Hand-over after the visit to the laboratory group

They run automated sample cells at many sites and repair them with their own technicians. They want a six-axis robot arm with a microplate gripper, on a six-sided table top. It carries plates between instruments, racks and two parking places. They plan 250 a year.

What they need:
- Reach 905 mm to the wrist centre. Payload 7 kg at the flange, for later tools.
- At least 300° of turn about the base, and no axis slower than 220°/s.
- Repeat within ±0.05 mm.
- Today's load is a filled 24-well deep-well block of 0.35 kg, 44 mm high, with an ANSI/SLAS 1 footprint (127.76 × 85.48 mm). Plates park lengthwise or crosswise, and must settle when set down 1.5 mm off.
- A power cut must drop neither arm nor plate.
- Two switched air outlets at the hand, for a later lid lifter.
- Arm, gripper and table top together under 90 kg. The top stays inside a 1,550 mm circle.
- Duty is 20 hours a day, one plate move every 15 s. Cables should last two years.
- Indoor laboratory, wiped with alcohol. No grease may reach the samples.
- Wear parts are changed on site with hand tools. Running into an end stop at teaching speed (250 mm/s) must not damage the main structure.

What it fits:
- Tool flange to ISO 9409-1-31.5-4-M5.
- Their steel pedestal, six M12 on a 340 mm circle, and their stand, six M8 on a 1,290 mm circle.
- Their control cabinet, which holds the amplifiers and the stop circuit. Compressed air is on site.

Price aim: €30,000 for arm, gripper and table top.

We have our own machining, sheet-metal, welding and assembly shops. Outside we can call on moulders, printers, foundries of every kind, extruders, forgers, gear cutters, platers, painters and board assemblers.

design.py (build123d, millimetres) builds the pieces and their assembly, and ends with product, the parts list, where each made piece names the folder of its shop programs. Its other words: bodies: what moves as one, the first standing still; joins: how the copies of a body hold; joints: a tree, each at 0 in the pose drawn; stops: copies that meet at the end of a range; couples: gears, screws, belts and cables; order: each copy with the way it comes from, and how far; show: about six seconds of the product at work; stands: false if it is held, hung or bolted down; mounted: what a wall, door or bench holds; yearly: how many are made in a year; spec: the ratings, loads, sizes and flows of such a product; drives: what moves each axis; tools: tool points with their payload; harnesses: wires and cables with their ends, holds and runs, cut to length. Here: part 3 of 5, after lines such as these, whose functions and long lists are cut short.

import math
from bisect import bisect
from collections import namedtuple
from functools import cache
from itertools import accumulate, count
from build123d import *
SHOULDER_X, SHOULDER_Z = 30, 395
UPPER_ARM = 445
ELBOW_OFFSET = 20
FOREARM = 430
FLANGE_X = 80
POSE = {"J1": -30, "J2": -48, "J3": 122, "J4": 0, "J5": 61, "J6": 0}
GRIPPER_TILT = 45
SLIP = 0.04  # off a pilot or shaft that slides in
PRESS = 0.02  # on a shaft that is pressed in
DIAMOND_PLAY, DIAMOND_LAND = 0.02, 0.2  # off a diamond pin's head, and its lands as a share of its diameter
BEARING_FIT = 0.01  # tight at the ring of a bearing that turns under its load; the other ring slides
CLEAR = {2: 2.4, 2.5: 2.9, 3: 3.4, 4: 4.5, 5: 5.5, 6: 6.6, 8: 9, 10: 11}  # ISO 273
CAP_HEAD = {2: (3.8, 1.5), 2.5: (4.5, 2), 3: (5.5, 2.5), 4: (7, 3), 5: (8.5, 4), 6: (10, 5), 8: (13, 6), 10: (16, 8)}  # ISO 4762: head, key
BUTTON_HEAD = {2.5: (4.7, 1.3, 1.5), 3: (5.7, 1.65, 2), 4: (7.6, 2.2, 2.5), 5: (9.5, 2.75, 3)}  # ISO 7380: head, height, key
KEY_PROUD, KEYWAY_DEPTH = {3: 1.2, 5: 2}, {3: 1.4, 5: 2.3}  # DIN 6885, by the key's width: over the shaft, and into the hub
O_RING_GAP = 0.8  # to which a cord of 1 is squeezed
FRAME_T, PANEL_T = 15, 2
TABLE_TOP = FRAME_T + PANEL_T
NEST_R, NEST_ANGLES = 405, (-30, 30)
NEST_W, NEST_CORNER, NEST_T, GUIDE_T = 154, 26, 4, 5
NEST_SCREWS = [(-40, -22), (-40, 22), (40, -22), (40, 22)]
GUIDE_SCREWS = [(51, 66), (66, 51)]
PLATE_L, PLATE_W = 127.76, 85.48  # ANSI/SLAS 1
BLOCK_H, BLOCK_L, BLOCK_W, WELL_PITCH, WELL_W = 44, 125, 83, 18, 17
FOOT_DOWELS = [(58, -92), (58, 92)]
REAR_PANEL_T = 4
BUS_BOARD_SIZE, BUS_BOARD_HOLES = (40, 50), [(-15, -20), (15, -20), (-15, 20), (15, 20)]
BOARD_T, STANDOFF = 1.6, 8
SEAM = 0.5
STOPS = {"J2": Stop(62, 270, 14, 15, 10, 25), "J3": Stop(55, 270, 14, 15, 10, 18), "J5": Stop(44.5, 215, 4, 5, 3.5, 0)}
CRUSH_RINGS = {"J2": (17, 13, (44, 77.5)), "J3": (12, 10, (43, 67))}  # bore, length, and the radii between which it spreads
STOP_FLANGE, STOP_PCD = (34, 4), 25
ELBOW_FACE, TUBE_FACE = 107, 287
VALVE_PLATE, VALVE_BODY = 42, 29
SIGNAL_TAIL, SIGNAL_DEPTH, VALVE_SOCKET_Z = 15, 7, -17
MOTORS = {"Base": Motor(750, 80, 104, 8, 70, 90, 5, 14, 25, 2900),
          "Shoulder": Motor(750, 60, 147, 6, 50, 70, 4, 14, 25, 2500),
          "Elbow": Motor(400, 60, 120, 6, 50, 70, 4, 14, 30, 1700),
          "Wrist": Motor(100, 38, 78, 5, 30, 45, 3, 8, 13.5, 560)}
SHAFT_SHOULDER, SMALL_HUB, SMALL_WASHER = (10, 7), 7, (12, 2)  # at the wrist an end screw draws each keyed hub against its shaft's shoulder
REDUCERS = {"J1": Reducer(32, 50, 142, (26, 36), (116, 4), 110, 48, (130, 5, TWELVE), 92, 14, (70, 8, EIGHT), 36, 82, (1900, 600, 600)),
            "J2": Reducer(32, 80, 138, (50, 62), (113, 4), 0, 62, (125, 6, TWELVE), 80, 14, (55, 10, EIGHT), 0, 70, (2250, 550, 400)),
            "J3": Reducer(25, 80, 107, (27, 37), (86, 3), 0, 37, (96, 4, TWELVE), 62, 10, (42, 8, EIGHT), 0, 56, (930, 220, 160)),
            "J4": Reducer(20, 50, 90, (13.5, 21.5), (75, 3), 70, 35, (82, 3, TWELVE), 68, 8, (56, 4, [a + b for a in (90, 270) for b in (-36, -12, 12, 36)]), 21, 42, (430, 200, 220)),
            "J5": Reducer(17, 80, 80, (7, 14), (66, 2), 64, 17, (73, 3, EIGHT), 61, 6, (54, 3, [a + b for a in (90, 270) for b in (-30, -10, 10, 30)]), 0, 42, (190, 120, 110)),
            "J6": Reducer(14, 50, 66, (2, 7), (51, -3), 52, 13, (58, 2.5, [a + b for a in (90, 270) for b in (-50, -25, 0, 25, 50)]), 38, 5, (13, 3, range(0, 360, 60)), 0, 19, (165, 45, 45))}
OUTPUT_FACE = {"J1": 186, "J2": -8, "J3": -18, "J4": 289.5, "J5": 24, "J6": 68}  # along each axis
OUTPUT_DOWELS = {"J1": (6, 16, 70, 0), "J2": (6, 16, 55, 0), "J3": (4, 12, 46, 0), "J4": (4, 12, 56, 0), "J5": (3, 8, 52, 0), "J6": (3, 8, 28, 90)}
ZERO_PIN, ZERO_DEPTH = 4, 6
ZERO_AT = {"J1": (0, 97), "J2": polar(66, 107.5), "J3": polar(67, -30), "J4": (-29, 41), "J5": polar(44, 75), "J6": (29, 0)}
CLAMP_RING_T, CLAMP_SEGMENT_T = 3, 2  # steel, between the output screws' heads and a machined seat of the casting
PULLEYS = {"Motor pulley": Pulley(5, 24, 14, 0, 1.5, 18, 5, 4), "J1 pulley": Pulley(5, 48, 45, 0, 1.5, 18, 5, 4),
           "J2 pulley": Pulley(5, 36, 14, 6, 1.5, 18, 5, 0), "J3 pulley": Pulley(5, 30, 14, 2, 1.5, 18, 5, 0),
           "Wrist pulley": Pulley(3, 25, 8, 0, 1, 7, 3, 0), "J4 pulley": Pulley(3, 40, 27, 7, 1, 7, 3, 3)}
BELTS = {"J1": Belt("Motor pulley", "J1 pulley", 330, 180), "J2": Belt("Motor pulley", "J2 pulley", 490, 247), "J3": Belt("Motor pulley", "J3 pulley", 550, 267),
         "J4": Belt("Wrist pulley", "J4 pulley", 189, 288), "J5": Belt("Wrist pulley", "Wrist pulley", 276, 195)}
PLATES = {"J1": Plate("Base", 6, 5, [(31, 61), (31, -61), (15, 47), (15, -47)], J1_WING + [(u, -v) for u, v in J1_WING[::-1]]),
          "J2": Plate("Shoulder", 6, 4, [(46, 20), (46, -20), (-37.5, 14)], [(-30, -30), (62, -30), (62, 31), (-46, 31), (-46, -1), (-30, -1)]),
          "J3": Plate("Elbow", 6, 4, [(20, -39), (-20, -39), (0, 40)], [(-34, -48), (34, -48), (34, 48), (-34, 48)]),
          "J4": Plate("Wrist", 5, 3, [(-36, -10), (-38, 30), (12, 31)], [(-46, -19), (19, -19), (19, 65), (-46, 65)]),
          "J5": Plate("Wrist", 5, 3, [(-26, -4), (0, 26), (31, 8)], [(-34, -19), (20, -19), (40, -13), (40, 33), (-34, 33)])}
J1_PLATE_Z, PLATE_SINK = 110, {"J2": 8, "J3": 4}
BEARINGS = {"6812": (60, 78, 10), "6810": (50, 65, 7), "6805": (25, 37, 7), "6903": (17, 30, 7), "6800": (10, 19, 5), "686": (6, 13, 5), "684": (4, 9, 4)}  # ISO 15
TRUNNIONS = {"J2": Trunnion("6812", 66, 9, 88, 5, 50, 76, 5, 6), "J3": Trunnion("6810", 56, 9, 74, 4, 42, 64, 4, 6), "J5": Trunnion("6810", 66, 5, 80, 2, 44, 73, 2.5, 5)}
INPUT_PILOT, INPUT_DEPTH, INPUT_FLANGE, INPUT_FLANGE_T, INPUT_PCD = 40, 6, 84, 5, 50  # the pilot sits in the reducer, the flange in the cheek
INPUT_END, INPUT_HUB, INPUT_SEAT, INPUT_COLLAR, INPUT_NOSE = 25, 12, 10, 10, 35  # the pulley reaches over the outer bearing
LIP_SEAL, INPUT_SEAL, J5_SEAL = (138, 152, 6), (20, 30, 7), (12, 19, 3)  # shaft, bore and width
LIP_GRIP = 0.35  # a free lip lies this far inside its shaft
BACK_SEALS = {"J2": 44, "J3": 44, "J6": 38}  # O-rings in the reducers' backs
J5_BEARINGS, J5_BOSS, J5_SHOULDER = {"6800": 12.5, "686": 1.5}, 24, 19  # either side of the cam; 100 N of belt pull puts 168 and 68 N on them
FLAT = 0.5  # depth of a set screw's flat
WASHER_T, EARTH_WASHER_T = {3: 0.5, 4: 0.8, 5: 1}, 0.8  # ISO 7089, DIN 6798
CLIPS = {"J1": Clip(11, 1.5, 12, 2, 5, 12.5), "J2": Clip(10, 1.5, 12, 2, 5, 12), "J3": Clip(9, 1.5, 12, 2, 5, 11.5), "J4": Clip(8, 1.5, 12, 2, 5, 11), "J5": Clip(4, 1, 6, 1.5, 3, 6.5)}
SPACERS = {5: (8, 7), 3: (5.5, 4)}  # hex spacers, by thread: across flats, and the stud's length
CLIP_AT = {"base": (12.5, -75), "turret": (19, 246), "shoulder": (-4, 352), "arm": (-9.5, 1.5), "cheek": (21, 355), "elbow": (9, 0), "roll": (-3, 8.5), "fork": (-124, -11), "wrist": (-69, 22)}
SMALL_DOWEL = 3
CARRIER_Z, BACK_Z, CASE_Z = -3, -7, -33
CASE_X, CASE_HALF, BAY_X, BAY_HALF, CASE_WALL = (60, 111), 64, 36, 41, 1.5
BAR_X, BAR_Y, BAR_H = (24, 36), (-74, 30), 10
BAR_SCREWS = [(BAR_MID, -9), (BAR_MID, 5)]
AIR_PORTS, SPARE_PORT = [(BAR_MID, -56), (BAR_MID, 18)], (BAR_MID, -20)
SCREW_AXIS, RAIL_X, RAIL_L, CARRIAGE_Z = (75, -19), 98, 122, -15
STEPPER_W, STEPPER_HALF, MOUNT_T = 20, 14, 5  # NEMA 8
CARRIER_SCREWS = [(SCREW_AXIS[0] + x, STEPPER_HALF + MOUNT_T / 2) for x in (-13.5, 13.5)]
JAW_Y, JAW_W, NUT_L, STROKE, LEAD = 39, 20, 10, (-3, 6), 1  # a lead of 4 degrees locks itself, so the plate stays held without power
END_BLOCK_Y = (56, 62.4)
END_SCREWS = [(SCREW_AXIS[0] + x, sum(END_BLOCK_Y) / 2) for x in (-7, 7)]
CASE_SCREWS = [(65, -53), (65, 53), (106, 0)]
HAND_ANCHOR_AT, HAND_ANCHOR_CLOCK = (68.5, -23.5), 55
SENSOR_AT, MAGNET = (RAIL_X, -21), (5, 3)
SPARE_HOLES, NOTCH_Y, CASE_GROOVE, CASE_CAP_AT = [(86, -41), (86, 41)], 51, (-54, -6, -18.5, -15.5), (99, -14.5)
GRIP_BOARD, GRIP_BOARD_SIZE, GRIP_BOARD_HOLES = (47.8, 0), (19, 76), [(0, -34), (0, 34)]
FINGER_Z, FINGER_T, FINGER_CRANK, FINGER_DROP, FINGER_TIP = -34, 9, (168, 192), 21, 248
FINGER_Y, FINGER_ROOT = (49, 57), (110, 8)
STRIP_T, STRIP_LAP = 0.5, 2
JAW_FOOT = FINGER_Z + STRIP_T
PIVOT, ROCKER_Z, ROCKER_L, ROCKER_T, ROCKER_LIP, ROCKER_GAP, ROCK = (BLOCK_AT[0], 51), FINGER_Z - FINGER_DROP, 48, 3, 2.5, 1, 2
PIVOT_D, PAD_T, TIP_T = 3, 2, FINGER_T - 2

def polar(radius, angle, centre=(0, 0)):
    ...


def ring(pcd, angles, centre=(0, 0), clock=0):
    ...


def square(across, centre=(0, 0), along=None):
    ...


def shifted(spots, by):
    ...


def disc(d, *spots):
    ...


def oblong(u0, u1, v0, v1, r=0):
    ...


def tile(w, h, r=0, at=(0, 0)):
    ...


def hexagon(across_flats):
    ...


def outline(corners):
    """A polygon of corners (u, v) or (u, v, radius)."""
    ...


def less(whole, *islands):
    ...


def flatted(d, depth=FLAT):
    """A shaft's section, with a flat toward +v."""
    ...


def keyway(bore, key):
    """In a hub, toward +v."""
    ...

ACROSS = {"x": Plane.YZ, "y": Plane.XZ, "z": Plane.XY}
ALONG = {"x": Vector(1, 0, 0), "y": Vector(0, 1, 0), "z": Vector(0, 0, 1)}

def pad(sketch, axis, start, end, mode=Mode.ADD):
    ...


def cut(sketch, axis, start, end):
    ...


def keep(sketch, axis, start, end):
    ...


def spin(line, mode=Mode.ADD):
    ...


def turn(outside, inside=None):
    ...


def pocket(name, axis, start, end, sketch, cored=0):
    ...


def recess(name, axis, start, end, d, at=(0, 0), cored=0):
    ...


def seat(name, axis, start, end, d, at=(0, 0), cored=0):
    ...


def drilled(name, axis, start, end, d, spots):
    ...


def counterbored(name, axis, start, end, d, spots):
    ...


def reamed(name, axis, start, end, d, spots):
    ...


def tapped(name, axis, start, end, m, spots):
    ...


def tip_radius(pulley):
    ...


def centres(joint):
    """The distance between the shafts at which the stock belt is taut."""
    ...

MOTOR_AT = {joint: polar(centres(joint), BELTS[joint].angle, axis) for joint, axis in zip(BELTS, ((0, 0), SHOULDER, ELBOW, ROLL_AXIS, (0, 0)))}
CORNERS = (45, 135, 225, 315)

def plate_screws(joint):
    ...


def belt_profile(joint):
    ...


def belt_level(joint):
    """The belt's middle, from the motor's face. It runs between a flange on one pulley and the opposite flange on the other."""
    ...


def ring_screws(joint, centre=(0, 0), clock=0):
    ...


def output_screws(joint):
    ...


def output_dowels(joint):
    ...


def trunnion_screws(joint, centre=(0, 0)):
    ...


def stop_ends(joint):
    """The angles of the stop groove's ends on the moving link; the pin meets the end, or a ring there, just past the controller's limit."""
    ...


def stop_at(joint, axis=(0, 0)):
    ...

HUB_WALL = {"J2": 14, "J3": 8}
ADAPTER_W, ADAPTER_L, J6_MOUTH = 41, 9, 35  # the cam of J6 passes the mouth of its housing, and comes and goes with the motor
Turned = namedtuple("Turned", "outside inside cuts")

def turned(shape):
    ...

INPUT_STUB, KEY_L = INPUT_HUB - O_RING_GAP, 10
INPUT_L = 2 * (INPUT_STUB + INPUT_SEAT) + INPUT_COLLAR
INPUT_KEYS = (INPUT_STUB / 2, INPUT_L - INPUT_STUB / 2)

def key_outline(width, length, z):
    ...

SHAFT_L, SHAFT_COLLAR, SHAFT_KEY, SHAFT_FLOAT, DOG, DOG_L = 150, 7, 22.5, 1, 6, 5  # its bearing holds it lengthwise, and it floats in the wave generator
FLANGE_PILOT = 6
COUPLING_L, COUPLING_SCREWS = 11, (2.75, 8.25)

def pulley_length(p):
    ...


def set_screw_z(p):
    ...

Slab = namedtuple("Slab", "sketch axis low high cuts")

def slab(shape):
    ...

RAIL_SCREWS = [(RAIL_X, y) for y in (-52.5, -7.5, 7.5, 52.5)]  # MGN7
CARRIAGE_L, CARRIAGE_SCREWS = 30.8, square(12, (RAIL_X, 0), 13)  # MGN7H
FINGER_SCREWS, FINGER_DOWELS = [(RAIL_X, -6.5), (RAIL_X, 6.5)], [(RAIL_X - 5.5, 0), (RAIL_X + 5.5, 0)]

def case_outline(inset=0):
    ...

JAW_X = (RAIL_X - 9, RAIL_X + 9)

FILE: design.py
def gripper_case_shape():
    floor = CASE_Z + 2
    with BuildSketch() as room:
        add(case_outline(CASE_WALL))
        with Locations(*[(x + math.copysign(4, x - 80), y) for x, y in CASE_SCREWS]):
            SlotCenterToCenter(8, 5.5, mode=Mode.SUBTRACT)
        fillet([v for v in room.vertices() if any(abs(abs(v.Y - y) - 2.75) < 0.01 and 0.1 < abs(v.X - x) < 6 for x, y in CASE_SCREWS)], 3.2)
    slots = [oblong(JAW_X[0] - 2, JAW_X[1] + 2, side * (JAW_Y - JAW_W / 2 + STROKE[0]), side * (JAW_Y + JAW_W / 2 + STROKE[1]), 1.8) for side in (1, -1)]
    return Slab(case_outline(), "z", CASE_Z, BACK_Z,
                [pocket("room", "z", BACK_Z, floor, room.sketch), tapped("case screws", "z", BACK_Z, BACK_Z - 7, 2.5, CASE_SCREWS), *[pocket("jaw slot", "z", CASE_Z, floor + SEAM, slot) for slot in slots],
                 pocket("groove in front", "x", CASE_X[1], CASE_X[1] - 0.6, oblong(*CASE_GROOVE, 1)),
                 drilled("anchor screw", "y", -CASE_HALF, CASE_WALL - CASE_HALF, CLEAR[3], [HAND_ANCHOR_AT]), drilled("oiling hole of the rail", "y", -CASE_HALF, CASE_WALL - CASE_HALF, 8, [CASE_CAP_AT])])


def make_gripper_case():
    return slab(gripper_case_shape())


SENSOR_SCREW = (SENSOR_AT[0], STEPPER_HALF + MOUNT_T / 2)
STEPPER_SCREWS = square(16, SCREW_AXIS)  # NEMA 8


def stepper_mount_shape():
    low, high, floor = STEPPER_HALF, STEPPER_HALF + MOUNT_T, CASE_Z + 2.5
    side_view = outline([(58.5, BACK_Z, 0.5), (92, BACK_Z, 0.5), (92, -17, 3.5), (103, -17, 1), (103, floor, 1), (58.5, floor, 1)])
    return Slab(side_view, "y", low, high,
                [seat("motor pilot", "y", high, low - SEAM, 15, SCREW_AXIS), drilled("motor screws", "y", high, low, CLEAR[2], STEPPER_SCREWS), drilled("jaw sensor", "y", high, low, 4.1, [SENSOR_AT]),
                 tapped("carrier screws", "z", BACK_Z, BACK_Z - 6, 2.5, CARRIER_SCREWS), tapped("set screw of the sensor", "z", floor, SENSOR_AT[1] - 1, 3, [SENSOR_SCREW])])


def make_stepper_mount():
    return slab(stepper_mount_shape())


def end_block_shape():
    half, top = (END_BLOCK_Y[1] - END_BLOCK_Y[0]) / 2, BACK_Z - SCREW_AXIS[1]
    _, outer, width = BEARINGS["684"]
    return Slab(outline([(-10, top, 0.5), (10, top, 0.5), (10, -8, 3), (-10, -8, 3)]), "y", -half, half,
                [seat("bearing", "y", half, half - width, outer - BEARING_FIT), drilled("bearing shoulder", "y", half, -half, outer - 1.5, [(0, 0)]),
                 tapped("anchor screw", "y", -half, half + 1, 3, [(HAND_ANCHOR_AT[0] - SCREW_AXIS[0], HAND_ANCHOR_AT[1] - SCREW_AXIS[1])]),
                 tapped("screws", "z", top, top - 7, 2.5, [(x - SCREW_AXIS[0], 0) for x, _ in END_SCREWS])])


def make_end_block():
    return slab(end_block_shape())


NUT_D, JAW_SEAT = 9, CARRIAGE_Z - 6  # the nut lies in retaining compound, which sets once the jaw is on its carriage


def jaw_shape():
    (x, z), (rear, front) = SCREW_AXIS, JAW_X
    side_view = outline([(x - 7, z + 7, 3), (x + 7, z + 7, 2), (x + 11, CARRIAGE_Z, 3.5), (front, CARRIAGE_Z, 0.5), (front, JAW_FOOT, 0.5), (rear, JAW_FOOT, 0.5), (rear, z - 7, 3.5), (x - 7, z - 7, 3)])
    return Slab(side_view, "y", -JAW_W / 2, JAW_W / 2,
                [*[pocket("beside the nut", "y", side * JAW_W / 2, side * NUT_L / 2, tile(22, 24, 4.5, (x - 3, z))) for side in (1, -1)],
                 counterbored("magnet", "y", -JAW_W / 2, MAGNET[1] - JAW_W / 2, MAGNET[0] + 0.1, [SENSOR_AT]), reamed("finger dowels", "z", JAW_FOOT, JAW_FOOT + 4, SMALL_DOWEL - PRESS, FINGER_DOWELS),
                 reamed("nut", "y", NUT_L / 2, -NUT_L / 2 - SEAM, NUT_D, [SCREW_AXIS]), drilled("carriage screws", "z", JAW_FOOT, CARRIAGE_Z, CLEAR[2], CARRIAGE_SCREWS),
                 counterbored("screw heads", "z", JAW_FOOT, JAW_SEAT, 4.2, CARRIAGE_SCREWS), tapped("finger screws", "z", JAW_FOOT, FINGER_Z + 8, 3, FINGER_SCREWS)])


def make_jaw():
    return slab(jaw_shape())


def slot_strip_shape():
    """Laps over the jaw's slot on all sides at both ends of the stroke."""
    wide, long = JAW_X[1] - JAW_X[0] + 4 + 2 * STRIP_LAP, JAW_W + 2 * (STROKE[1] - STROKE[0] + STRIP_LAP)
    return Slab(less(tile(wide, long, 2, (RAIL_X, 0)), disc(CLEAR[3], *FINGER_SCREWS), disc(SMALL_DOWEL + 0.2, *FINGER_DOWELS)), "z", FINGER_Z, JAW_FOOT, [])


def make_slot_strip():
    return slab(slot_strip_shape())


def finger_shape(side):
    (inner, outer), (bend, level) = FINGER_Y, FINGER_CRANK
    grip, under, (root, heel) = BLOCK_W / 2 + PAD_T + ROCKER_LIP + ROCKER_GAP, FINGER_Z - FINGER_T, FINGER_ROOT
    plan = [(JAW_X[0], heel, 1), (root, heel, 1), (root, inner, 24), (level - 12, inner, 8), (level, grip, 8), (FINGER_TIP, grip, 1), (FINGER_TIP, outer - 3, 2), (level, outer - 2, 40), (bend, outer, 40), (JAW_X[0], outer, 6)]
    above = outline([(bend - 14, FINGER_Z + 12, 5.5), (bend - 14, FINGER_Z, 5.5), (bend + 3, FINGER_Z, 14), (level + 3, FINGER_Z - FINGER_DROP, 8), (FINGER_TIP + 8, FINGER_Z - FINGER_DROP, 5.5), (FINGER_TIP + 8, FINGER_Z + 12, 5.5)])
    below = outline([(JAW_X[0] - 8, under, 5.5), (bend - 2, under, 8), (level - 2, under - FINGER_DROP + 2, 14), (level + 16, under - FINGER_DROP + 2, 5.5), (level + 16, under - FINGER_DROP - 10, 5.5), (JAW_X[0] - 8, under - FINGER_DROP - 10, 5.5)])
    return Slab(outline([(x, side * y, r) for x, y, r in plan]), "z", under - FINGER_DROP + 2, FINGER_Z,
                [tapped("pivot", "z", ROCKER_Z, ROCKER_Z - 4.5, 2, [(PIVOT[0], side * PIVOT[1])]),
                 drilled("finger screws", "z", FINGER_Z, under, CLEAR[3], shifted(FINGER_SCREWS, (0, side * JAW_Y))), reamed("dowels", "z", FINGER_Z, FINGER_Z - 5, SMALL_DOWEL, shifted(FINGER_DOWELS, (0, side * JAW_Y))),
                 pocket("top of the crank", "y", side * outer, side * (grip - 1), above), pocket("underside of the crank", "y", side * outer, side * (heel - SEAM), below)])


def make_left_finger():
    return slab(finger_shape(1))


def make_right_finger():
    return slab(finger_shape(-1))


ROCKER_FACE = BLOCK_W / 2 + PAD_T - PIVOT[1]


def rocker_shape():
    """A leaf on top of the finger, with a lip that hangs inside it and carries the pad."""
    end, back, top = ROCKER_L / 2, ROCKER_FACE + ROCKER_LIP, ROCKER_T - 0.1
    return Slab(outline([(-end, ROCKER_FACE, 0.5), (end, ROCKER_FACE, 0.5), (end, back + 1, 0.5), (0, 4.5, 8), (-end, back + 1, 0.5)]), "z", -TIP_T, top,
                [reamed("pivot", "z", top, -SEAM, PIVOT_D, [(0, 0)]), pocket("room for the finger", "z", -TIP_T, 0, oblong(-end - 8, end + 8, back, 12, 5.5))])


def make_rocker():
    return slab(rocker_shape())


def finger_pad_shape():
    return Slab(tile(ROCKER_L - 2, TIP_T + ROCKER_T - 1, 1), "z", 0, PAD_T, [])


def make_finger_pad():
    return slab(finger_pad_shape())


def air_bar_shape():
    """Brings two valve lines to the hand for an air tool, such as a suction lid lifter; their outlets in the underside are plugged until one is fitted"""
    return Slab(oblong(*BAR_X, *BAR_Y, 1), "z", 0, BAR_H,
                [tapped("air ports", "z", BAR_H, -SEAM, 5, AIR_PORTS), tapped("spare port", "z", BAR_H, BAR_H - 5.3, 5, [SPARE_PORT]), drilled("carrier screws", "z", BAR_H, 0, CLEAR[4], BAR_SCREWS),
                 counterbored("screw heads", "z", BAR_H, BAR_H - 4, 7.5, BAR_SCREWS)])


def make_air_bar():
    return slab(air_bar_shape())


def bare_board(size, holes):
    with BuildPart() as board:
        pad(less(tile(*size), disc(3.2, *holes)), "z", 0, BOARD_T)
    return board.part


def make_encoder_bus_board():
    return bare_board(BUS_BOARD_SIZE, BUS_BOARD_HOLES)


def make_gripper_board():
    return bare_board(GRIP_BOARD_SIZE, GRIP_BOARD_HOLES)


# ================================================================ bought parts
def make_cap_screw(m, length):
    head, key = CAP_HEAD[m]
    with BuildPart() as screw:
        spin([(0, -length), (m / 2, -length), (m / 2, 0), (head / 2, 0), (head / 2, 0.9 * m), (head / 2 - 0.1 * m, m), (0, m)])
        cut(hexagon(key), "z", 0.45 * m, m)
    return screw.part

def make_button_screw(m, length):
    head, high, key = BUTTON_HEAD[m]
    with BuildPart() as screw:
        spin([(0, -length), (m / 2, -length), (m / 2, 0), (head / 2, 0), (head / 2, 0.2 * high), (0.4 * head, 0.6 * high), (0.22 * head, high), (0, high)])
        cut(hexagon(key), "z", 0.4 * high, high)
    return screw.part


def make_sunk_screw(m, length):
    with BuildPart() as screw:
        spin([(0, -length), (m / 2, -length), (m / 2, -0.62 * m), (1.12 * m, 0), (0, 0)])
        cut(hexagon(BUTTON_HEAD[m][2]), "z", -0.4 * m, 0)
    return screw.part


def make_set_screw(m, length):
    with BuildPart() as screw:
        pad(disc(m), "z", -length, 0)
        cut(hexagon(m / 2), "z", -m / 2, 0)
    return screw.part


def make_stop_screw():
    with BuildPart() as screw:
        add(make_set_screw(6, 9))
        pad(disc(STOPS["J5"].pin), "z", -12, -9)
    return screw.part


END_WASHER = (22, 3.5)


def make_end_washer(m, d, t):
    hole, mouth = CLEAR[m] / 2, 1.12 * m
    with BuildPart() as washer:
        spin([(hole, 0), (d / 2, 0), (d / 2, t), (mouth, t), (hole, t - mouth + hole)])
    return washer.part


def make_ring(bore, outer, width):
    with BuildPart() as piece:
        pad(less(disc(outer), disc(bore)) if bore else disc(outer), "z", 0, width)
    return piece.part


def make_pin(d, length):
    return turned(Turned([(d, length)], None, []))


def make_diamond_pin(d, length):
    """Its head bears on two lands across x only, so that its hole may lie nearer or further along x."""
    head, land = (d - DIAMOND_PLAY) / 2, DIAMOND_LAND * d / 2
    tip = math.sqrt(head ** 2 - land ** 2) + land / math.tan(math.radians(30))
    waist = tip * math.tan(math.radians(30))
    with BuildPart() as pin:
        turn([(2 * head, length)])
        keep(outline([(waist, 0), (0, tip), (-waist, 0), (0, -tip)]), "z", length / 2, length)
        turn([(d, length / 2)])
    return pin.part


def race_d(name):
    bore, outer, _ = BEARINGS[name]
    return bore + 0.32 * (outer - bore)


def make_bearing_ring(name, inner):
    bore, outer, width = BEARINGS[name]
    return make_ring(bore, race_d(name), width) if inner else make_ring(race_d(name) + 0.1, outer, width)


def make_sealed_bearing_ring(name, inner):
    (bore, _, width), play = BEARINGS[name], 0 if inner else 0.05
    with BuildPart() as piece:
        add(make_bearing_ring(name, inner))
        pad(less(disc(race_d(name) + 2 + 2 * play), disc(bore)), "z", width / 4 - play, 3 * width / 4 + play, Mode.ADD if inner else Mode.SUBTRACT)
    return piece.part


def make_o_ring(mean):
    with BuildPart() as seal:
        Torus(mean / 2, 0.5)
    return seal.part


def make_lip_seal(shaft, outer, width):
    """Its open side, toward +z, faces the grease."""
    lip, rim, wall = shaft / 2 - LIP_GRIP, outer / 2 + 2 * PRESS, (outer - shaft) / 7
    with BuildPart() as seal:
        spin([(lip + wall, 0), (rim, 0), (rim, width), (rim - wall, width), (rim - wall, wall), (lip + 1.5 * wall, wall), (lip + wall, width - wall / 2), (lip, width - wall / 2), (lip, width - wall)])
    return seal.part


def shaft_key(shaft, width, length, z=0):
    top = shaft / 2 + KEY_PROUD[width]
    pad(key_outline(width, length, z), "y", top - width, top)


def make_key(shaft, width):
    with BuildPart() as key:
        shaft_key(shaft, width, KEY_L)
    return key.part


END_THREAD = 7


def small_shaft_end(shoulder):
    """A keyed stub with an M3 thread in its end; it stops short of the hub's face."""
    p, end = PULLEYS["Wrist pulley"], shoulder + SMALL_HUB - SEAM
    pad(disc(p.bore - PRESS), "z", shoulder, end)
    pad(oblong(-p.key / 2, p.key / 2, 0, p.bore / 2 + KEY_PROUD[p.key]), "z", shoulder, end)
    cut(disc(3), "z", end - END_THREAD, end)


def motor_section(motor):
    """The square case, relieved at the corners for the flange screws."""
    free = CAP_HEAD[motor.screw][0] / 2 + 0.8
    with BuildSketch() as case:
        Rectangle(motor.frame, motor.frame)
        with Locations(*ring(motor.pcd + 2 * free * math.sqrt(2), CORNERS)):
            RectangleRounded(4 * free, 4 * free, free, mode=Mode.SUBTRACT)
    return case.sketch


def motor_levels(motor):
    """Where the stator ends, and where the brake ends; the flange's face is z = 0."""
    return -round(0.5 * motor.length), -round(0.8 * motor.length)


def motor_sockets(motor):
    """Plug, place, and width, height and depth of each socket. The phases have a 600 V plug of their own, 9 or more from the contacts of brake and encoder."""
    middle = sum(motor_levels(motor)) / 2 + 2.5
    power, low = (("Micro-Fit 1x3", (0, middle + 4), 10.3, 4.3, 6.2), middle - 5) if motor.watts < 200 else (("Micro-Fit 2x2", (0, middle + 5), 7.3, 7.3, 6.2), middle - 7)
    return {"power": power, "encoder": ("JST GH 6", (-3.5, low), 9.2, 4.6, 3.2), "brake": ("JST GH 2", (6, low), 4.2, 4.6, 3.2)}


MOTOR_EARTH, MOTOR_POST, SIDE_THREAD = [(9.5, -34), (-9.5, -34)], (0, -35.5), 4  # three M3 threads beside a wrist motor's sockets
MOTOR_SIDE = MOTORS["Wrist"].frame / 2


def make_motor_stator(name):
    motor = MOTORS[name]
    with BuildPart() as stator:
        pad(tile(motor.frame, motor.frame, motor.screw + 1), "z", -motor.flange, 0)
        pad(motor_section(motor), "z", motor_levels(motor)[0], -motor.flange)
        pad(disc(motor.pilot), "z", 0, 2.5)
        cut(disc(CLEAR[motor.screw], *ring(motor.pcd, CORNERS)), "z", -motor.flange, 0)
        cut(disc(motor.shaft + 0.1), "z", -motor.length, 3)
        cut(disc(motor.frame / 2 + 1), "z", motor_levels(motor)[0] + 4, -motor.flange - 3)
        if name == "Wrist":
            cut(disc(3, *MOTOR_EARTH, MOTOR_POST), "x", MOTOR_SIDE - SIDE_THREAD, MOTOR_SIDE)
    return stator.part


def make_motor_brake(name):
    motor = MOTORS[name]
    top, bottom = motor_levels(motor)
    with BuildPart() as brake:
        pad(motor_section(motor), "z", bottom, top)
        cut(disc(motor.shaft + 0.1), "z", bottom, top)
        cut(disc(0.6 * motor.frame + 1), "z", bottom + 3, bottom + 7)
        for _, spot, width, height, depth in motor_sockets(motor).values():
            cut(tile(width, height, 0, spot), "x", motor.frame / 2 - depth, motor.frame / 2)
        if name == "Base":
            cut(disc(5, CLIP_AT["base"]), "x", -motor.frame / 2, 2 * SIDE_THREAD - motor.frame / 2)
    return brake.part


def make_motor_encoder(name):
    motor = MOTORS[name]
    with BuildPart() as encoder:
        pad(disc(motor.frame - 2), "z", -motor.length, motor_levels(motor)[1])
        fillet(encoder.edges().sort_by(Axis.Z)[0], 3)
        cut(disc(motor.frame - 8), "z", 5 - motor.length, motor_levels(motor)[1])
    return encoder.part


def make_motor_rotor(name):
    motor = MOTORS[name]
    top, bottom = motor_levels(motor)
    with BuildPart() as rotor:
        pad(disc(motor.shaft - PRESS), "z", bottom - 6, motor.reach)
        pad(disc(motor.frame / 2), "z", top + 4.1, -motor.flange - 3.1)
        pad(disc(0.6 * motor.frame), "z", bottom + 3.5, bottom + 6.5)
        pad(disc(0.6 * motor.frame), "z", bottom - 7, bottom - 6)
        if motor.watts < 200:
            pad(disc(SHAFT_SHOULDER[0]), "z", 3, SHAFT_SHOULDER[1])
            small_shaft_end(SHAFT_SHOULDER[1])
        else:
            shaft_key(motor.shaft, 5, 16, 16)
    return rotor.part


def reducer_tapped(joint):
    """The housing's threads, as (thread, spots, depth), all from its back."""
    pcd, m, angles = REDUCERS[joint].ring
    return {"J2": [(m, ring(pcd, angles), 12), (3, ring(INPUT_PCD, CORNERS), 6)], "J3": [(m, ring(pcd, angles), 10), (3, ring(INPUT_PCD, CORNERS), 6)],
            "J6": [(3, ring(MOTORS["Wrist"].pcd, CORNERS), 6)]}.get(joint, [])


CAM_HUB = 21  # of the wave generators of J2 and J3, which end in a thread for the draw screw


def cup_end(joint):
    """Where the flexspline's cup and the wave generator's cam end."""
    return REDUCERS[joint].length - {"J5": 2.5, "J6": 2}.get(joint, 9)


def cup_bore(joint):
    return J6_MOUTH - 1 if joint == "J6" else REDUCERS[joint].face - 2


def seal_groove(mean):
    return less(disc(mean + 1.4), disc(mean - 1.4))


def make_reducer_housing(joint):
    r = REDUCERS[joint]
    with BuildPart() as housing:
        pad(disc(r.body[0] - SLIP), "z", r.body[1], r.flange[0])
        pad(disc(r.od), "z", *r.flange)
        if r.cap:
            pad(disc(r.cap - SLIP), "z", r.flange[1], r.length)
            cut(disc(CLEAR[r.ring[1]], *ring_screws(joint)), "z", *r.flange)
        cut(disc(r.face + 0.1), "z", -5, cup_end(joint) + 0.1)
        if joint == "J5":
            (_, outer, width), level = BEARINGS["6800"], J5_BEARINGS["6800"]
            pad(disc(J5_BOSS), "z", level - J5_SEAL[2], J5_SHOULDER - SEAM)
            cut(disc(outer), "z", 0, level + width)
        cut(disc({"J1": 45.1, "J4": 32.1, "J5": 17, "J6": J6_MOUTH}.get(joint, 26)), "z", 0, r.length + 3)
        if not r.cap:
            cut(disc(INPUT_PILOT), "z", r.length - INPUT_DEPTH, r.length)
        if joint in BACK_SEALS:
            cut(seal_groove(BACK_SEALS[joint]), "z", r.length - O_RING_GAP, r.length)
        if joint == "J6":
            cut(disc(ZERO_PIN, ZERO_AT[joint]), "z", *r.flange)
        if r.body[1] < 0:
            cut(disc(r.face + 1), "z", r.body[1], 0)
        for m, spots, depth in reducer_tapped(joint):
            cut(disc(m, *spots), "z", r.length - depth, r.length)
    return housing.part


def make_reducer_output(joint):
    r = REDUCERS[joint]
    with BuildPart() as output:
        pad(disc(r.face - SLIP), "z", 0, cup_end(joint))
        cut(disc(cup_bore(joint)), "z", r.depth, r.length)
        cut(disc(r.output[1], *output_screws(joint)), "z", 0, r.depth)
        cut(disc(OUTPUT_DOWELS[joint][0], *output_dowels(joint)), "z", 0, OUTPUT_DOWELS[joint][1] / 2 + SEAM)
        if not r.cap:
            cut(disc(24), "z", cup_end(joint) - CAM_HUB - 2, r.length)
        cut(seal_groove(r.seal), "z", 0, O_RING_GAP)
        if joint == "J5":
            outer, level = BEARINGS["686"][1], J5_BEARINGS["686"]
            cut(disc(outer), "z", level, r.depth)
            cut(disc(outer - 2), "z", level - SEAM, level)
        if r.hollow:
            cut(disc(r.hollow), "z", 0, r.depth)
        if joint == "J6":
            pad(disc(FLANGE_PILOT - PRESS), "z", -3, 0)
    return output.part


def make_wave_generator(joint):
    r = REDUCERS[joint]
    with BuildPart() as cam:
        pad(disc(cup_bore(joint) - 0.1), "z", max(r.depth + 1, cup_end(joint) - 12), cup_end(joint))
        if joint == "J1":
            pad(disc(PULLEYS["J1 pulley"].bore - PRESS), "z", r.depth + 1, r.length + 1 + pulley_length(PULLEYS["J1 pulley"]))
            shaft_key(PULLEYS["J1 pulley"].bore, 5, 16, r.length + 11)
        elif joint == "J4":
            end = OUTPUT_FACE[joint] - (ELBOW_FACE - BEARINGS["6805"][2] + SHAFT_L + SHAFT_FLOAT)
            pad(disc(32), "z", r.depth + 1, end + 10)
            cut(disc(25), "z", end, end + 10)
            pad(tile(DOG - 0.1, 28), "z", end, end + DOG_L)
        elif joint == "J5":
            tail, _, width = BEARINGS["686"]
            cut(disc(J5_BOSS + 2), "z", r.depth + 3, r.length)
            pad(disc(tail), "z", J5_BEARINGS["686"], r.depth + 1)
            pad(disc(tail + 2), "z", J5_BEARINGS["686"] + width, r.depth + 1)
            pad(disc(J5_SEAL[0]), "z", r.depth + 1, J5_BEARINGS["6800"])
            pad(disc(BEARINGS["6800"][0]), "z", r.depth + 1, J5_SHOULDER)
            small_shaft_end(J5_SHOULDER)
        elif joint == "J6":
            p, shoulder = PULLEYS["Wrist pulley"], r.length + ADAPTER_L - SHAFT_SHOULDER[1]
            pad(disc(2 * p.bore), "z", cup_end(joint), shoulder)
            cut(disc(SMALL_WASHER[0] + 1), "z", 0, shoulder - SMALL_HUB)
            for bore in (disc(p.bore), keyway(p.bore, p.key)):
                cut(bore, "z", 0, shoulder)
        else:
            p, end = PULLEYS[BELTS[joint].driven], cup_end(joint)
            pad(less(disc(22), disc(5)), "z", end - CAM_HUB, end)
            for bore in (disc(p.bore), keyway(p.bore, p.key)):
                cut(bore, "z", end - INPUT_HUB, end)
        if r.hollow:
            cut(disc(r.hollow), "z", 0, 80)
    return cam.part


def motor_adapter_shape():
    motor = MOTORS["Wrist"]
    top = ADAPTER_L + 1.5
    return Slab(tile(ADAPTER_W, ADAPTER_W, 8), "z", 0, top,
                [pocket("round the spigot", "z", top, ADAPTER_L, less(disc(64), disc(J6_MOUTH - PRESS))), seat("motor pilot", "z", top, -SEAM, motor.pilot),
                 drilled("motor screws", "z", ADAPTER_L, 0, CLEAR[motor.screw], ring(motor.pcd, CORNERS)), recess("O-ring", "z", 0, O_RING_GAP, motor.pilot + 2.6)])


def make_motor_adapter():
    return slab(motor_adapter_shape())


def make_belt(joint):
    """The belt's back, lying on the pulleys' tips; the motor is toward +x, and the teeth are left off"""
    belt, apart = BELTS[joint], centres(joint)
    large, small = tip_radius(PULLEYS[belt.driven]), tip_radius(PULLEYS[belt.driver])
    width, back = belt_profile(joint).width, belt_profile(joint).back
    angle = math.degrees(math.acos((large - small) / apart))
    with BuildPart() as band:
        for grow, mode in ((back, Mode.ADD), (0, Mode.SUBTRACT)):
            with BuildSketch():
                with BuildLine():
                    wide = CenterArc((0, 0), large + grow, angle, 360 - 2 * angle)
                    tight = CenterArc((apart, 0), small + grow, -angle, 2 * angle)
                    Line(wide @ 1, tight @ 0)
                    Line(tight @ 1, wide @ 0)
                make_face()
            extrude(amount=width / 2, both=True, mode=mode)
    return band.part


def make_tie_saddle():
    with BuildPart() as saddle:
        pad(oblong(-4, 15, -4.5, 4.5, 1.5), "z", 0, 2)
        pad(oblong(5, 15, -4.5, 4.5, 1.5), "z", 2, 5)
        cut(tile(4.6, 2, 0, (10, 2.5)), "y", -5, 5)
        cut(disc(CLEAR[3]), "z", 0, 2)
    return saddle.part


def make_tie_mount():
    with BuildPart() as mount:
        pad(tile(12.5, 12.5, 1.5), "z", 0, 1.5)
        pad(tile(6, 8, 1), "z", 1.5, 4.5)
        cut(tile(4, 1.6, 0, (0, 2.3)), "x", -4, 4)
    return mount.part


def make_cable_clamp(joint):
    """A rubber-lined loop; its screw stands on the origin, and the bundle runs along y."""
    c = CLIPS[joint]
    centre = (c.offset, c.bore / 2 + c.wall)
    with BuildPart() as clamp:
        pad(less(oblong(-c.width / 2, c.offset, -c.width / 2, c.width / 2, 1), disc(CLEAR[c.screw])), "z", 0, c.foot)
        pad(disc(c.bore + 2 * c.wall - 0.1, centre), "y", -c.width / 2, c.width / 2)
        cut(disc(c.bore, centre), "y", -c.width, c.width)
    return clamp.part


def make_hex_spacer(m, length):
    across, stud = SPACERS[m]
    with BuildPart() as spacer:
        pad(hexagon(across), "z", 0, length)
        pad(disc(m), "z", -stud, 0)
        cut(disc(m), "z", length - 2 * m + 1, length)
    return spacer.part


def make_main_socket():
    with BuildPart() as socket:
        pad(less(tile(43, 93, 4), disc(CLEAR[4], *square(32, along=83))), "z", 0, 4)
        pad(tile(43, 73, 5), "z", 4, 29)
        pad(tile(34, 66, 3), "z", -REAR_PANEL_T - 3, 0)
        cut(less(tile(37, 67, 3), tile(29, 57, 2)), "z", 14, 29)
        for side in (1, -1):
            pad(tile(12, 26, 3, (0, 30)), "x", side * 21.5, side * 24)
    return socket.part


def round_socket(flange, pitch, m, barrel, high, tail, deep):
    with BuildPart() as socket:
        pad(less(tile(flange, flange, 3), disc(CLEAR[m], *square(pitch))), "z", 0, 2)
        pad(disc(barrel), "z", 2, high)
        pad(disc(tail), "z", -deep, 0)
        cut(disc(barrel - 4), "z", high - 5, high)
    return socket.part


def make_user_socket():
    return round_socket(26, 20, 3, 19, 16, 18, 8)


def make_signal_socket():
    with BuildPart() as socket:
        add(round_socket(21, 15, 2.5, 13, 10, SIGNAL_TAIL, SIGNAL_DEPTH))
        cut(tile(12.4, 5.4), "z", -SIGNAL_DEPTH, 4.7 - SIGNAL_DEPTH)
    return socket.part


PLUG_Z, PLUG_L = 21, 36


def make_signal_plug():
    with BuildPart() as plug:
        pad(disc(15.5), "z", 5, PLUG_Z + 7)
        fillet(plug.edges().sort_by(Axis.Z)[-1], 4)
        pad(disc(13, (0, PLUG_Z)), "x", 0, 20)
        pad(disc(15, (0, PLUG_Z)), "x", 20, 30)
        pad(disc(9, (0, PLUG_Z)), "x", 30, PLUG_L)
        cut(disc(13), "z", 5, 10)
    return plug.part


GRIP_PLUG_Z, GRIP_PLUG_Y = 9, (20, 62)


def make_gripper_socket():
    with BuildPart() as socket:
        pad(less(tile(22, 12, 3), disc(CLEAR[2.5], (-8, 0), (8, 0))), "z", 0, 2)
        pad(disc(10), "z", 2, GRIP_PLUG_Z)
        pad(disc(11, (0, GRIP_PLUG_Z)), "y", -7, GRIP_PLUG_Y[0])
        pad(disc(8, (0, GRIP_PLUG_Z)), "y", GRIP_PLUG_Y[0], GRIP_PLUG_Y[0] + 7)
        pad(disc(8), "z", CARRIER_Z - STANDOFF, 0)
    return socket.part


def make_gripper_plug_nut():
    with BuildPart() as nut:
        pad(less(disc(12.5, (0, GRIP_PLUG_Z)), disc(8, (0, GRIP_PLUG_Z))), "y", GRIP_PLUG_Y[0], GRIP_PLUG_Y[0] + 15)
    return nut.part


def make_gripper_plug():
    start, end = GRIP_PLUG_Y
    with BuildPart() as plug:
        pad(disc(8, (0, GRIP_PLUG_Z)), "y", start + 7, end)
        pad(disc(11, (0, GRIP_PLUG_Z)), "y", start + 15, end - 6)
    return plug.part


def make_battery():
    with BuildPart() as battery:
        pad(less(tile(39, 72, 3), disc(CLEAR[3], (0, -32), (0, 32))), "z", 0, 2)
        pad(tile(33, 56, 3), "z", -21, 0)
        pad(tile(31, 54, 3), "z", 2, 3.5)
    return battery.part


def make_nut(m, across, height):
    with BuildPart() as nut:
        pad(less(hexagon(across), disc(m)), "z", 0, height)
    return nut.part


def make_air_inlet():
    with BuildPart() as union:
        pad(hexagon(14), "z", 0, 4)
        pad(disc(10), "z", -14, 14)
        cut(disc(2.5), "z", -14, 14)
    return union.part


VALVE_PORTS = [(x, y) for y in (-10, 0, 10) for x in (-8, 8)]
VALVE_DEPTH, VALVE_INLET = 24, (9, 10, -45)


def make_valve_block():
    with BuildPart() as valves:
        pad(less(tile(VALVE_PLATE, VALVE_PLATE, 3), disc(CLEAR[2.5], *square(36))), "z", 0, 2)
        pad(tile(VALVE_BODY, VALVE_BODY, 3), "z", -10, 0)
        for y in (-10, 0, 10):
            pad(tile(VALVE_BODY - 2, 8, 1, (0, y)), "z", -VALVE_DEPTH, -10)
        pad(disc(7.5, VALVE_INLET[:2]), "z", VALVE_INLET[2] - 4, -VALVE_DEPTH)
        cut(disc(5, *VALVE_PORTS), "z", -4, 2)
        cut(tile(10.4, 4.6, 0, (0, VALVE_SOCKET_Z)), "y", -14, -10.8)
    return valves.part


ELBOW_FITTING = (9, 17)  # height and reach of its mouth


def make_air_elbow():
    high, reach = ELBOW_FITTING
    with BuildPart() as fitting:
        pad(disc(5), "z", -3.5, 0)
        pad(hexagon(7), "z", 0, 3)
        pad(disc(7), "z", 3, high + 3)
        pad(disc(8.4, (0, high)), "x", -2, reach - 2)
        pad(disc(7, (0, high)), "x", reach - 2, reach)
        cut(disc(2.2), "z", -3.5, high)
        cut(disc(2.5, (0, high)), "x", -1.5, reach)
    return fitting.part


def make_air_plug():
    with BuildPart() as plug:
        pad(disc(5), "z", -3.5, 0)
        pad(disc(7.5), "z", 0, 2.5)
        cut(hexagon(2.5), "z", 0, 2.5)
    return plug.part


def make_pivot_screw():
    with BuildPart() as screw:
        pad(disc(2), "z", -4, 0)
        pad(disc(PIVOT_D - SLIP), "z", 0, ROCKER_T)
        pad(disc(5), "z", ROCKER_T, ROCKER_T + 2)
        cut(hexagon(2), "z", ROCKER_T + 0.8, ROCKER_T + 2)
    return screw.part


def make_case_cap():
    with BuildPart() as cap:
        spin([(0, -CASE_WALL - 1.2), (3.5, -CASE_WALL - 1.2), (4.5, -CASE_WALL), (4, -CASE_WALL), (4, 0), (7, 0), (7, 3, 1), (0, 3)])
    return cap.part


def make_stepper():
    with BuildPart() as case:
        pad(tile(STEPPER_W, STEPPER_W, 1), "z", -STEPPER_HALF, STEPPER_HALF)
        pad(disc(15 - SLIP), "z", STEPPER_HALF, STEPPER_HALF + 1.5)
        cut(disc(4.1), "z", -20, 20)
        cut(disc(11), "z", -9, 9)
        cut(disc(2, *square(16)), "z", STEPPER_HALF - 4, STEPPER_HALF)
    return case.part


COUPLING_Y = STEPPER_HALF + MOUNT_T + SEAM
SHAFT_END = COUPLING_Y + COUPLING_L / 2


def make_stepper_rotor():
    with BuildPart() as rotor:
        pad(flatted(4 - PRESS, FLAT - PRESS / 2), "z", -SHAFT_END, SHAFT_END)
        pad(disc(4 - PRESS), "z", -17, 17)
        pad(disc(10.5), "z", -8.9, 8.9)
    return rotor.part


def make_lead_screw():
    with BuildPart() as screw:
        pad(flatted(4 - PRESS, FLAT - PRESS / 2), "z", SHAFT_END, COUPLING_Y + COUPLING_L)
        pad(disc(5), "z", COUPLING_Y + COUPLING_L, END_BLOCK_Y[0])
        pad(disc(4 - BEARING_FIT), "z", END_BLOCK_Y[0], END_BLOCK_Y[0] + BEARINGS["684"][2])
    return screw.part


def make_rail():
    with BuildPart() as rail:
        pad(tile(7, RAIL_L, 0, (RAIL_X, 0)), "z", BACK_Z - 4.8, BACK_Z)
        cut(disc(1.6, (RAIL_X - 3.5, BACK_Z - 3.2), (RAIL_X + 3.5, BACK_Z - 3.2)), "y", -RAIL_L, RAIL_L)
        cut(disc(CLEAR[2], *RAIL_SCREWS), "z", BACK_Z - 5, BACK_Z)
        cut(disc(4.2, *RAIL_SCREWS), "z", BACK_Z - 5, BACK_Z - 2.5)
    return rail.part


def make_carriage():
    with BuildPart() as carriage:
        pad(tile(17, CARRIAGE_L, 0, (RAIL_X, 0)), "z", CARRIAGE_Z, BACK_Z - 1.5)
        cut(less(tile(7.1, 9.8, 0, (RAIL_X, BACK_Z)), disc(1.5, (RAIL_X - 3.5, BACK_Z - 3.2), (RAIL_X + 3.5, BACK_Z - 3.2))), "y", -CARRIAGE_L, CARRIAGE_L)
        cut(disc(2, *CARRIAGE_SCREWS), "z", CARRIAGE_Z, CARRIAGE_Z + 2.8)
    return carriage.part


def make_well_block():
    with BuildPart() as well:
        with BuildSketch(Plane.XY.offset(2)):
            Rectangle(3, 3)
        with BuildSketch(Plane.XY.offset(9), Plane.XY.offset(BLOCK_H)):
            Rectangle(WELL_W, WELL_W)
        loft(ruled=True)
    with BuildPart() as block:
        pad(tile(PLATE_L, PLATE_W, 3), "z", 0, 2.5)
        pad(tile(BLOCK_L, BLOCK_W, 2), "z", 2.5, BLOCK_H)
        cut(less(tile(BLOCK_L - 3, BLOCK_W - 3, 1), tile(6 * WELL_PITCH + 1, 4 * WELL_PITCH + 1)), "z", 0, BLOCK_H - 1.5)
        with GridLocations(WELL_PITCH, WELL_PITCH, 6, 4):
            add(well.part, mode=Mode.SUBTRACT)
    return block.part


# ================================================================ the links' frames
TABLE = Location()
BASE = Pos(0, 0, TABLE_TOP)
TURRET = BASE * Rot(0, 0, POSE["J1"])
ARM = TURRET * Pos(SHOULDER_X, 0, SHOULDER_Z) * Rot(0, POSE["J2"], 0)
FORE = ARM * Pos(0, 0, UPPER_ARM) * Rot(0, POSE["J3"] - 90, 0)
FORK = FORE * Pos(FOREARM, 0, ELBOW_OFFSET) * Rot(POSE["J4"], 0, 0)
HEAD = FORK * Rot(0, POSE["J5"], 0)
FLANGE = HEAD * Pos(FLANGE_X, 0, 0) * Rot(POSE["J6"], 0, 0)
GRIPPER = FLANGE * Rot(0, -GRIPPER_TILT, 0)
OVER = Rot(0, 180, 0)


def point(frame, *xyz):
    return [round(v, 4) for v in (frame * Pos(*xyz)).position]


def heading(frame, *xyz):
    return [round(v, 6) for v in ((frame * Pos(*xyz)).position - frame.position).normalized()]


def moves(frame, *steps):
    return [[round(math.hypot(*step) * v, 4) for v in heading(frame, *step)] for step in steps]


def on(frame, way, level, spot=(0, 0), clock=0):
    """A place at that level and spot of a frame, with its z along way ("+y", "-z", ...)."""
    axis = way[1]
    origin = ACROSS[axis].from_local_coords(spot) + ALONG[axis] * level
    return frame * Plane(origin, ACROSS[axis].x_dir, ALONG[axis] * int(way[0] + "1")).location * Rot(0, 0, clock)


# ================================================================ assembly, step by step
# Screws in the drives are of class 12.9. They and all set screws go in with thread locker, which also seals the reducers' tapped holes
PLACES, BODIES, JOINS = {}, {"base": []}, []


def fit(piece, body, places, way=(0, 0, 1), travel=60, join=None):
    """One step: copies of a piece come to their places along way, which is in the first place's own axes."""
    places = places if isinstance(places, list) else [places]
    names = [f"{piece}-{len(PLACES.setdefault(piece, [])) + k + 1}" for k in range(len(places))]
    PLACES[piece] += places
    BODIES.setdefault(body, []).extend(names)
    JOINS.extend([name, *join] for name in names if join)
    return {"put": names, "from": heading(places[0], *way), "travel": travel}


def first(step):
    return {"put": step["put"]}


def name_of(step):
    return step["put"][0]


def together(*steps):
    return {**steps[0], "put": [name for step in steps for name in step["put"]]}


def built(name, steps, frame, way, travel):
    """A group that is built aside and then brought in."""
    return [{"group": name, "steps": steps}, {"put": ["@" + name], "from": heading(frame, *way), "travel": travel}]


def screws(size, body, frame, way, level, spots, kind="Screw"):
    return fit(f"{kind} M{size}", body, [on(frame, way, level, spot) for spot in spots], travel=float(size.split("x")[1]) + 6)


def bearing(name, place, outer, inner, way=(0, 0, 1)):
    """outer and inner are (body, the copy that the ring is pressed to, or None where it slides on)."""
    return together(*[fit(f"Bearing {name} {which} ring", body, place, way, join=copy and (copy, "press")) for which, (body, copy) in (("outer", outer), ("inner", inner))])


def motor(size, joint, body, place):
    parts = [fit(f"{size} motor {part}", body, place, (0, 0, -1)) for part in ("stator", "brake", "encoder")]
    return together(*parts, fit(f"{size} motor rotor", f"{joint} motor", place))


MOTOR_OF = {"J1": ("Base", 1), "J2": ("Shoulder", 1), "J3": ("Elbow", 1), "J4": ("Wrist", 1), "J5": ("Wrist", 3), "J6": ("Wrist", 2)}


def motor_place(joint):
    size, number = MOTOR_OF[joint]
    return PLACES[f"{size} motor stator"][number - 1]


def reducer(joint, fixed, moving, place, way=(0, 0, 1), turned_by=0):
    return together(fit(f"{joint} reducer housing", fixed, place, way, 120), fit(f"{joint} flexspline", moving, place * Rot(0, 0, turned_by)),
                    fit(f"{joint} wave generator", f"{joint} input", place))


def cord(mean, body, place, way=(0, 0, 1)):
    return fit(f"O-ring {mean - 1}x1", body, place * Pos(0, 0, O_RING_GAP / 2), way)


def o_ring(joint, body, place, way=(0, 0, 1)):
    return cord(REDUCERS[joint].seal, body, place, way)


def back_seal(joint, body, place):
    return cord(BACK_SEALS[joint], body, place * Pos(0, 0, REDUCERS[joint].length - O_RING_GAP))


def end_screw(body, shoulder):
    """Draws a small hub against its shaft's shoulder."""
    return [fit("Small end washer", body, shoulder * Pos(0, 0, SMALL_HUB), travel=12), screws("3x8", body, shoulder, "+z", SMALL_HUB + SMALL_WASHER[1], [(0, 0)], "Sunk screw")]


def wheel(name, body, place, way=(0, 0, 1)):
    """A keyed pulley, and its end screw or a set screw that bears on the key."""
    p = PULLEYS[name]
    if not p.screw:
        shoulder = place * Pos(0, 0, pulley_length(p) - SMALL_HUB) if way[2] > 0 else place * Pos(0, 0, pulley_length(p)) * OVER
        return [fit(name, body, place, way, 160), *end_screw(body, shoulder)]
    tip, length = p.bore / 2 + KEY_PROUD[p.key], p.key + 1
    return [fit(name, body, place, way, 160), fit(f"Set screw M{p.screw}x{length}", body, on(place, "+y", tip + length, (0, set_screw_z(p))), travel=25)]


def motor_on_plate(joint, body, plate_place, place):
    plate = PLATES[joint]
    m = MOTORS[plate.motor]
    return [first(fit(f"{joint} motor plate", body, plate_place)), motor(plate.motor, joint, body, place),
            screws(f"{m.screw}x{m.flange + plate.thickness}", body, place, "-z", -m.flange, ring(m.pcd, CORNERS)), *wheel(BELTS[joint].driver, f"{joint} motor", place * Pos(0, 0, plate.thickness + 1))]


def plate_fixing(joint, body, frame, way, level):
    """Washers and screws on the slots of a motor plate; they are tightened while a spring balance pulls the belt taut."""
    m = PLATES[joint].screw
    places = [on(frame, way, level, spot) for spot in plate_screws(joint)]
    return [fit(f"Washer M{m}", body, places, travel=12), fit(f"Screw M{m}x{2 * m + 6}", body, [place * Pos(0, 0, WASHER_T[m]) for place in places], travel=22)]


def belt(joint, body, frame, way, level, axis=(0, 0)):
    """It slides on together with its second pulley. Those of J1 and J4 run round the harness, which is unplugged and drawn back to change them."""
    return fit(f"{joint} belt", body, on(frame, way, level, axis, BELTS[joint].angle))


def belted(joint, pulley, band):
    """The belt is laid on the pulley from its open side, and both are pushed home."""
    name = f"{joint} pulley with belt"
    return [{"group": name, "steps": [first(pulley), {**band, "from": [-v for v in pulley["from"]]}]}, {**pulley, "put": ["@" + name]}]


def locating_pin(kind, d, length, body, frame, way, level, spot, towards, copy):
    """It is pressed into that copy, and stands out of it by half. A diamond pin is relieved towards the other fit."""
    place = on(frame, way, level, spot)
    line = (place.inverse() * on(frame, way, level, towards)).position
    return fit(f"{kind} {d}x{length}", body, place * Pos(0, 0, -length / 2) * Rot(0, 0, math.degrees(math.atan2(line.Y, line.X))), travel=length + 4, join=(copy, "press"))


def dowels(d, length, body, frame, way, level, spots, copy, kinds=("Dowel", "Diamond pin")):
    return together(*[locating_pin(kind, d, length, body, frame, way, level, spot, other, copy) for kind, spot, other in zip(kinds, spots, spots[::-1])])


def clocking(joint, body, frame, way, level, copy):
    return dowels(*OUTPUT_DOWELS[joint][:2], body, frame, way, level, output_dowels(joint), copy, ["Diamond pin"] * 2)


def clamped(joint, length, body, frame, way, level):
    return [fit(f"{joint} clamp ring", body, on(frame, way, level), travel=90),
            screws(f"{REDUCERS[joint].output[1]}x{length}", body, frame, way, level + CLAMP_RING_T, output_screws(joint))]


def segmented(joint, length, body, place):
    return [fit(f"{joint} clamp segment", body, [place, place * Rot(0, 0, 180)], travel=90),
            screws(f"{REDUCERS[joint].output[1]}x{length}", body, place, "+z", CLAMP_SEGMENT_T, output_screws(joint))]


CLAMPS = {}


def spacer(name, joint, length, body, frame, way, level, clock, spot=None):
    """A hex spacer, on which a cable clamp will stand with its loop toward clock."""
    place = on(frame, way, level, spot or CLIP_AT[name], clock)
    CLAMPS[name] = (joint, body, place * Pos(0, 0, length))
    return fit(f"Hex spacer {CLIPS[joint].screw}x{length}", body, place, travel=12)


def clamp_steps():
    """The clamps are shut round the laid harness."""
    steps = []
    for name, (joint, body, place) in CLAMPS.items():
        c = CLIPS[joint]
        clamp = fit(f"Cable clamp {c.bore}", body, place, travel=12)
        if name == "roll":  # it comes in through the elbow's trunnion
            clamp = {**first(clamp), "path": moves(FORE, (0, 4, 0), (-5, 0, -14), (0, 100, 0))}
        steps += [clamp, screws(f"{c.screw}x{2 * c.screw}", body, place, "+z", c.foot, [(0, 0)], "Button screw")]
    return steps


def earth_screw(size, body, place):
    """Its serrated washer bites through the paint."""
    return [fit("Earth lock washer" if body == "base" else "Motor lock washer", body, place, travel=10), fit(f"Earth screw M{size}", body, place * Pos(0, 0, EARTH_WASHER_T), travel=12)]


def hub_steps(joint, fixed, moving, link, cheeks, copy, left, screw_length):
    """The reducer, crush rings and bearing go into the link that turns."""
    face, stop, name = OUTPUT_FACE[joint], STOPS[joint], TRUNNIONS[joint].bearing
    return [clocking(joint, moving, link, "-y", face, copy), o_ring(joint, moving, on(link, "-y", face)),
            together(fit(f"{joint} reducer housing", fixed, on(cheeks, "-y", face), travel=80), fit(f"{joint} flexspline", moving, on(link, "-y", face)), fit(f"{joint} wave generator", f"{joint} input", on(cheeks, "-y", face))),
            *clamped(joint, screw_length, moving, link, "+y", face + HUB_WALL[joint]),
            fit(f"{joint} crush ring", moving, [on(link, "+y", left - CRUSH_RINGS[joint][1], polar(stop.radius, a)) for a in stop_ends(joint)], join=(copy, "glue")),
            bearing(name, on(link, "+y", left - BEARINGS[name][2]), (moving, copy), (fixed, None))]

def cheek_steps(joint, body, frame, cheeks, axis, seam, trunnion, clip, sockets):
    """Trunnion and stop pin from the left; input shaft, motor and belt from the right."""
    t, drive, spinning, sunk = TRUNNIONS[joint], on(cheeks, "-y", -seam), f"{joint} input", PLATE_SINK[joint] - seam
    start = drive * Pos(0, 0, INPUT_END - O_RING_GAP - INPUT_L)
    shaft, collar = fit("Input shaft", spinning, start), INPUT_STUB + INPUT_SEAT
    mouth = start * Pos(0, 0, collar - BEARINGS["6903"][2])
    housing = fit("Input housing", body, mouth)
    cartridge = [first(shaft), fit("Input seal", body, start * Pos(0, 0, collar + INPUT_SEAL[2]) * OVER, (0, 0, -1), join=(name_of(housing), "press")),
                 *[bearing("6903", start * Pos(0, 0, z), (body, None), (spinning, name_of(shaft)), (0, 0, way)) for z, way in ((collar + INPUT_COLLAR, 1), (collar - BEARINGS["6903"][2], -1))],
                 fit("Key", spinning, [start * Pos(0, 0, z) for z in INPUT_KEYS], (0, 1, 0), 40), housing]
    return [fit(trunnion, body, on(frame, "-y", seam + t.flange, axis), (0, 0, -1)),
            screws({5: "5x12", 4: "4x10"}[t.screw], body, frame, "+y", seam + t.flange, trunnion_screws(joint, axis)),
            fit("Stop pin", body, on(frame, "-y", seam + STOP_FLANGE[1], stop_at(joint, axis)), (0, 0, -1)),
            screws("4x10", body, frame, "+y", seam + STOP_FLANGE[1], ring(STOP_PCD, CORNERS, stop_at(joint, axis)), "Button screw"),
            back_seal(joint, body, PLACES[f"{joint} reducer housing"][0]), cord(12, spinning, start * Pos(0, 0, -O_RING_GAP)),
            *built(f"{joint} input cartridge", cartridge, drive, (0, 0, 1), 60),
            screws("3x10", body, mouth, "+z", INPUT_DEPTH + INPUT_FLANGE_T, ring(INPUT_PCD, CORNERS), "Sunk screw"),
            screws(f"{REDUCERS[joint].ring[1]}x16", body, drive, "+z", 0, ring_screws(joint)),
            *built(f"{joint} drive", motor_on_plate(joint, body, on(frame, "-y", sunk, MOTOR_AT[joint]), on(frame, "-y", sunk, MOTOR_AT[joint], sockets)), drive, (0, 0, 1), 190),
            *plate_fixing(joint, body, frame, "-y", sunk - PLATES[joint].thickness),
            *belted(joint, fit(BELTS[joint].driven, spinning, drive * Pos(0, 0, INPUT_END) * OVER, (0, 0, -1)), belt(joint, body, frame, "-y", sunk - belt_level(joint), axis)),
            fit("End washer", spinning, drive * Pos(0, 0, INPUT_END)), screws("5x65", spinning, drive, "+z", INPUT_END + END_WASHER[1], [(0, 0)], "Sunk screw"),
            spacer(clip, joint, 12, body, frame, "+y", seam, 180 * (CLIP_AT[clip][0] < axis[0]))]


def table_steps():
    turned_to = lambda angle, z: Rot(0, 0, angle) * Pos(0, 0, z)
    glued = ("Table frame-1", "glue")
    steps = [first(fit("Table frame", "base", TABLE)),
             dowels(6, 20, "base", TABLE, "+z", FRAME_T, FOOT_DOWELS, "Table frame-1"),
             fit("Middle panel", "base", turned_to(0, FRAME_T), join=glued),
             fit("Side panel", "base", [turned_to(a, FRAME_T) for a in range(-150, 180, 60) if a not in NEST_ANGLES], join=glued)]
    for angle in NEST_ANGLES:
        panel, nest = fit("Nest panel", "base", turned_to(angle, FRAME_T), join=glued), turned_to(angle, FRAME_T + STANDOFF) * Pos(NEST_R, 0, 0)
        corners = [nest * Rot(0, 0, 90 * k) * Pos(0, 0, NEST_T) for k in range(4)]
        steps += [panel, fit("Standoff", "base", [on(nest, "+z", -STANDOFF, spot) for spot in NEST_SCREWS], join=(name_of(panel), "press")),
                  fit("Nest plate", "base", nest), screws("3x8", "base", nest, "+z", NEST_T, NEST_SCREWS, "Sunk screw"), fit("Nest guide", "base", corners),
                  fit("Button screw M3x8", "base", [on(corner, "+z", GUIDE_T, spot) for corner in corners for spot in GUIDE_SCREWS])]
    return steps
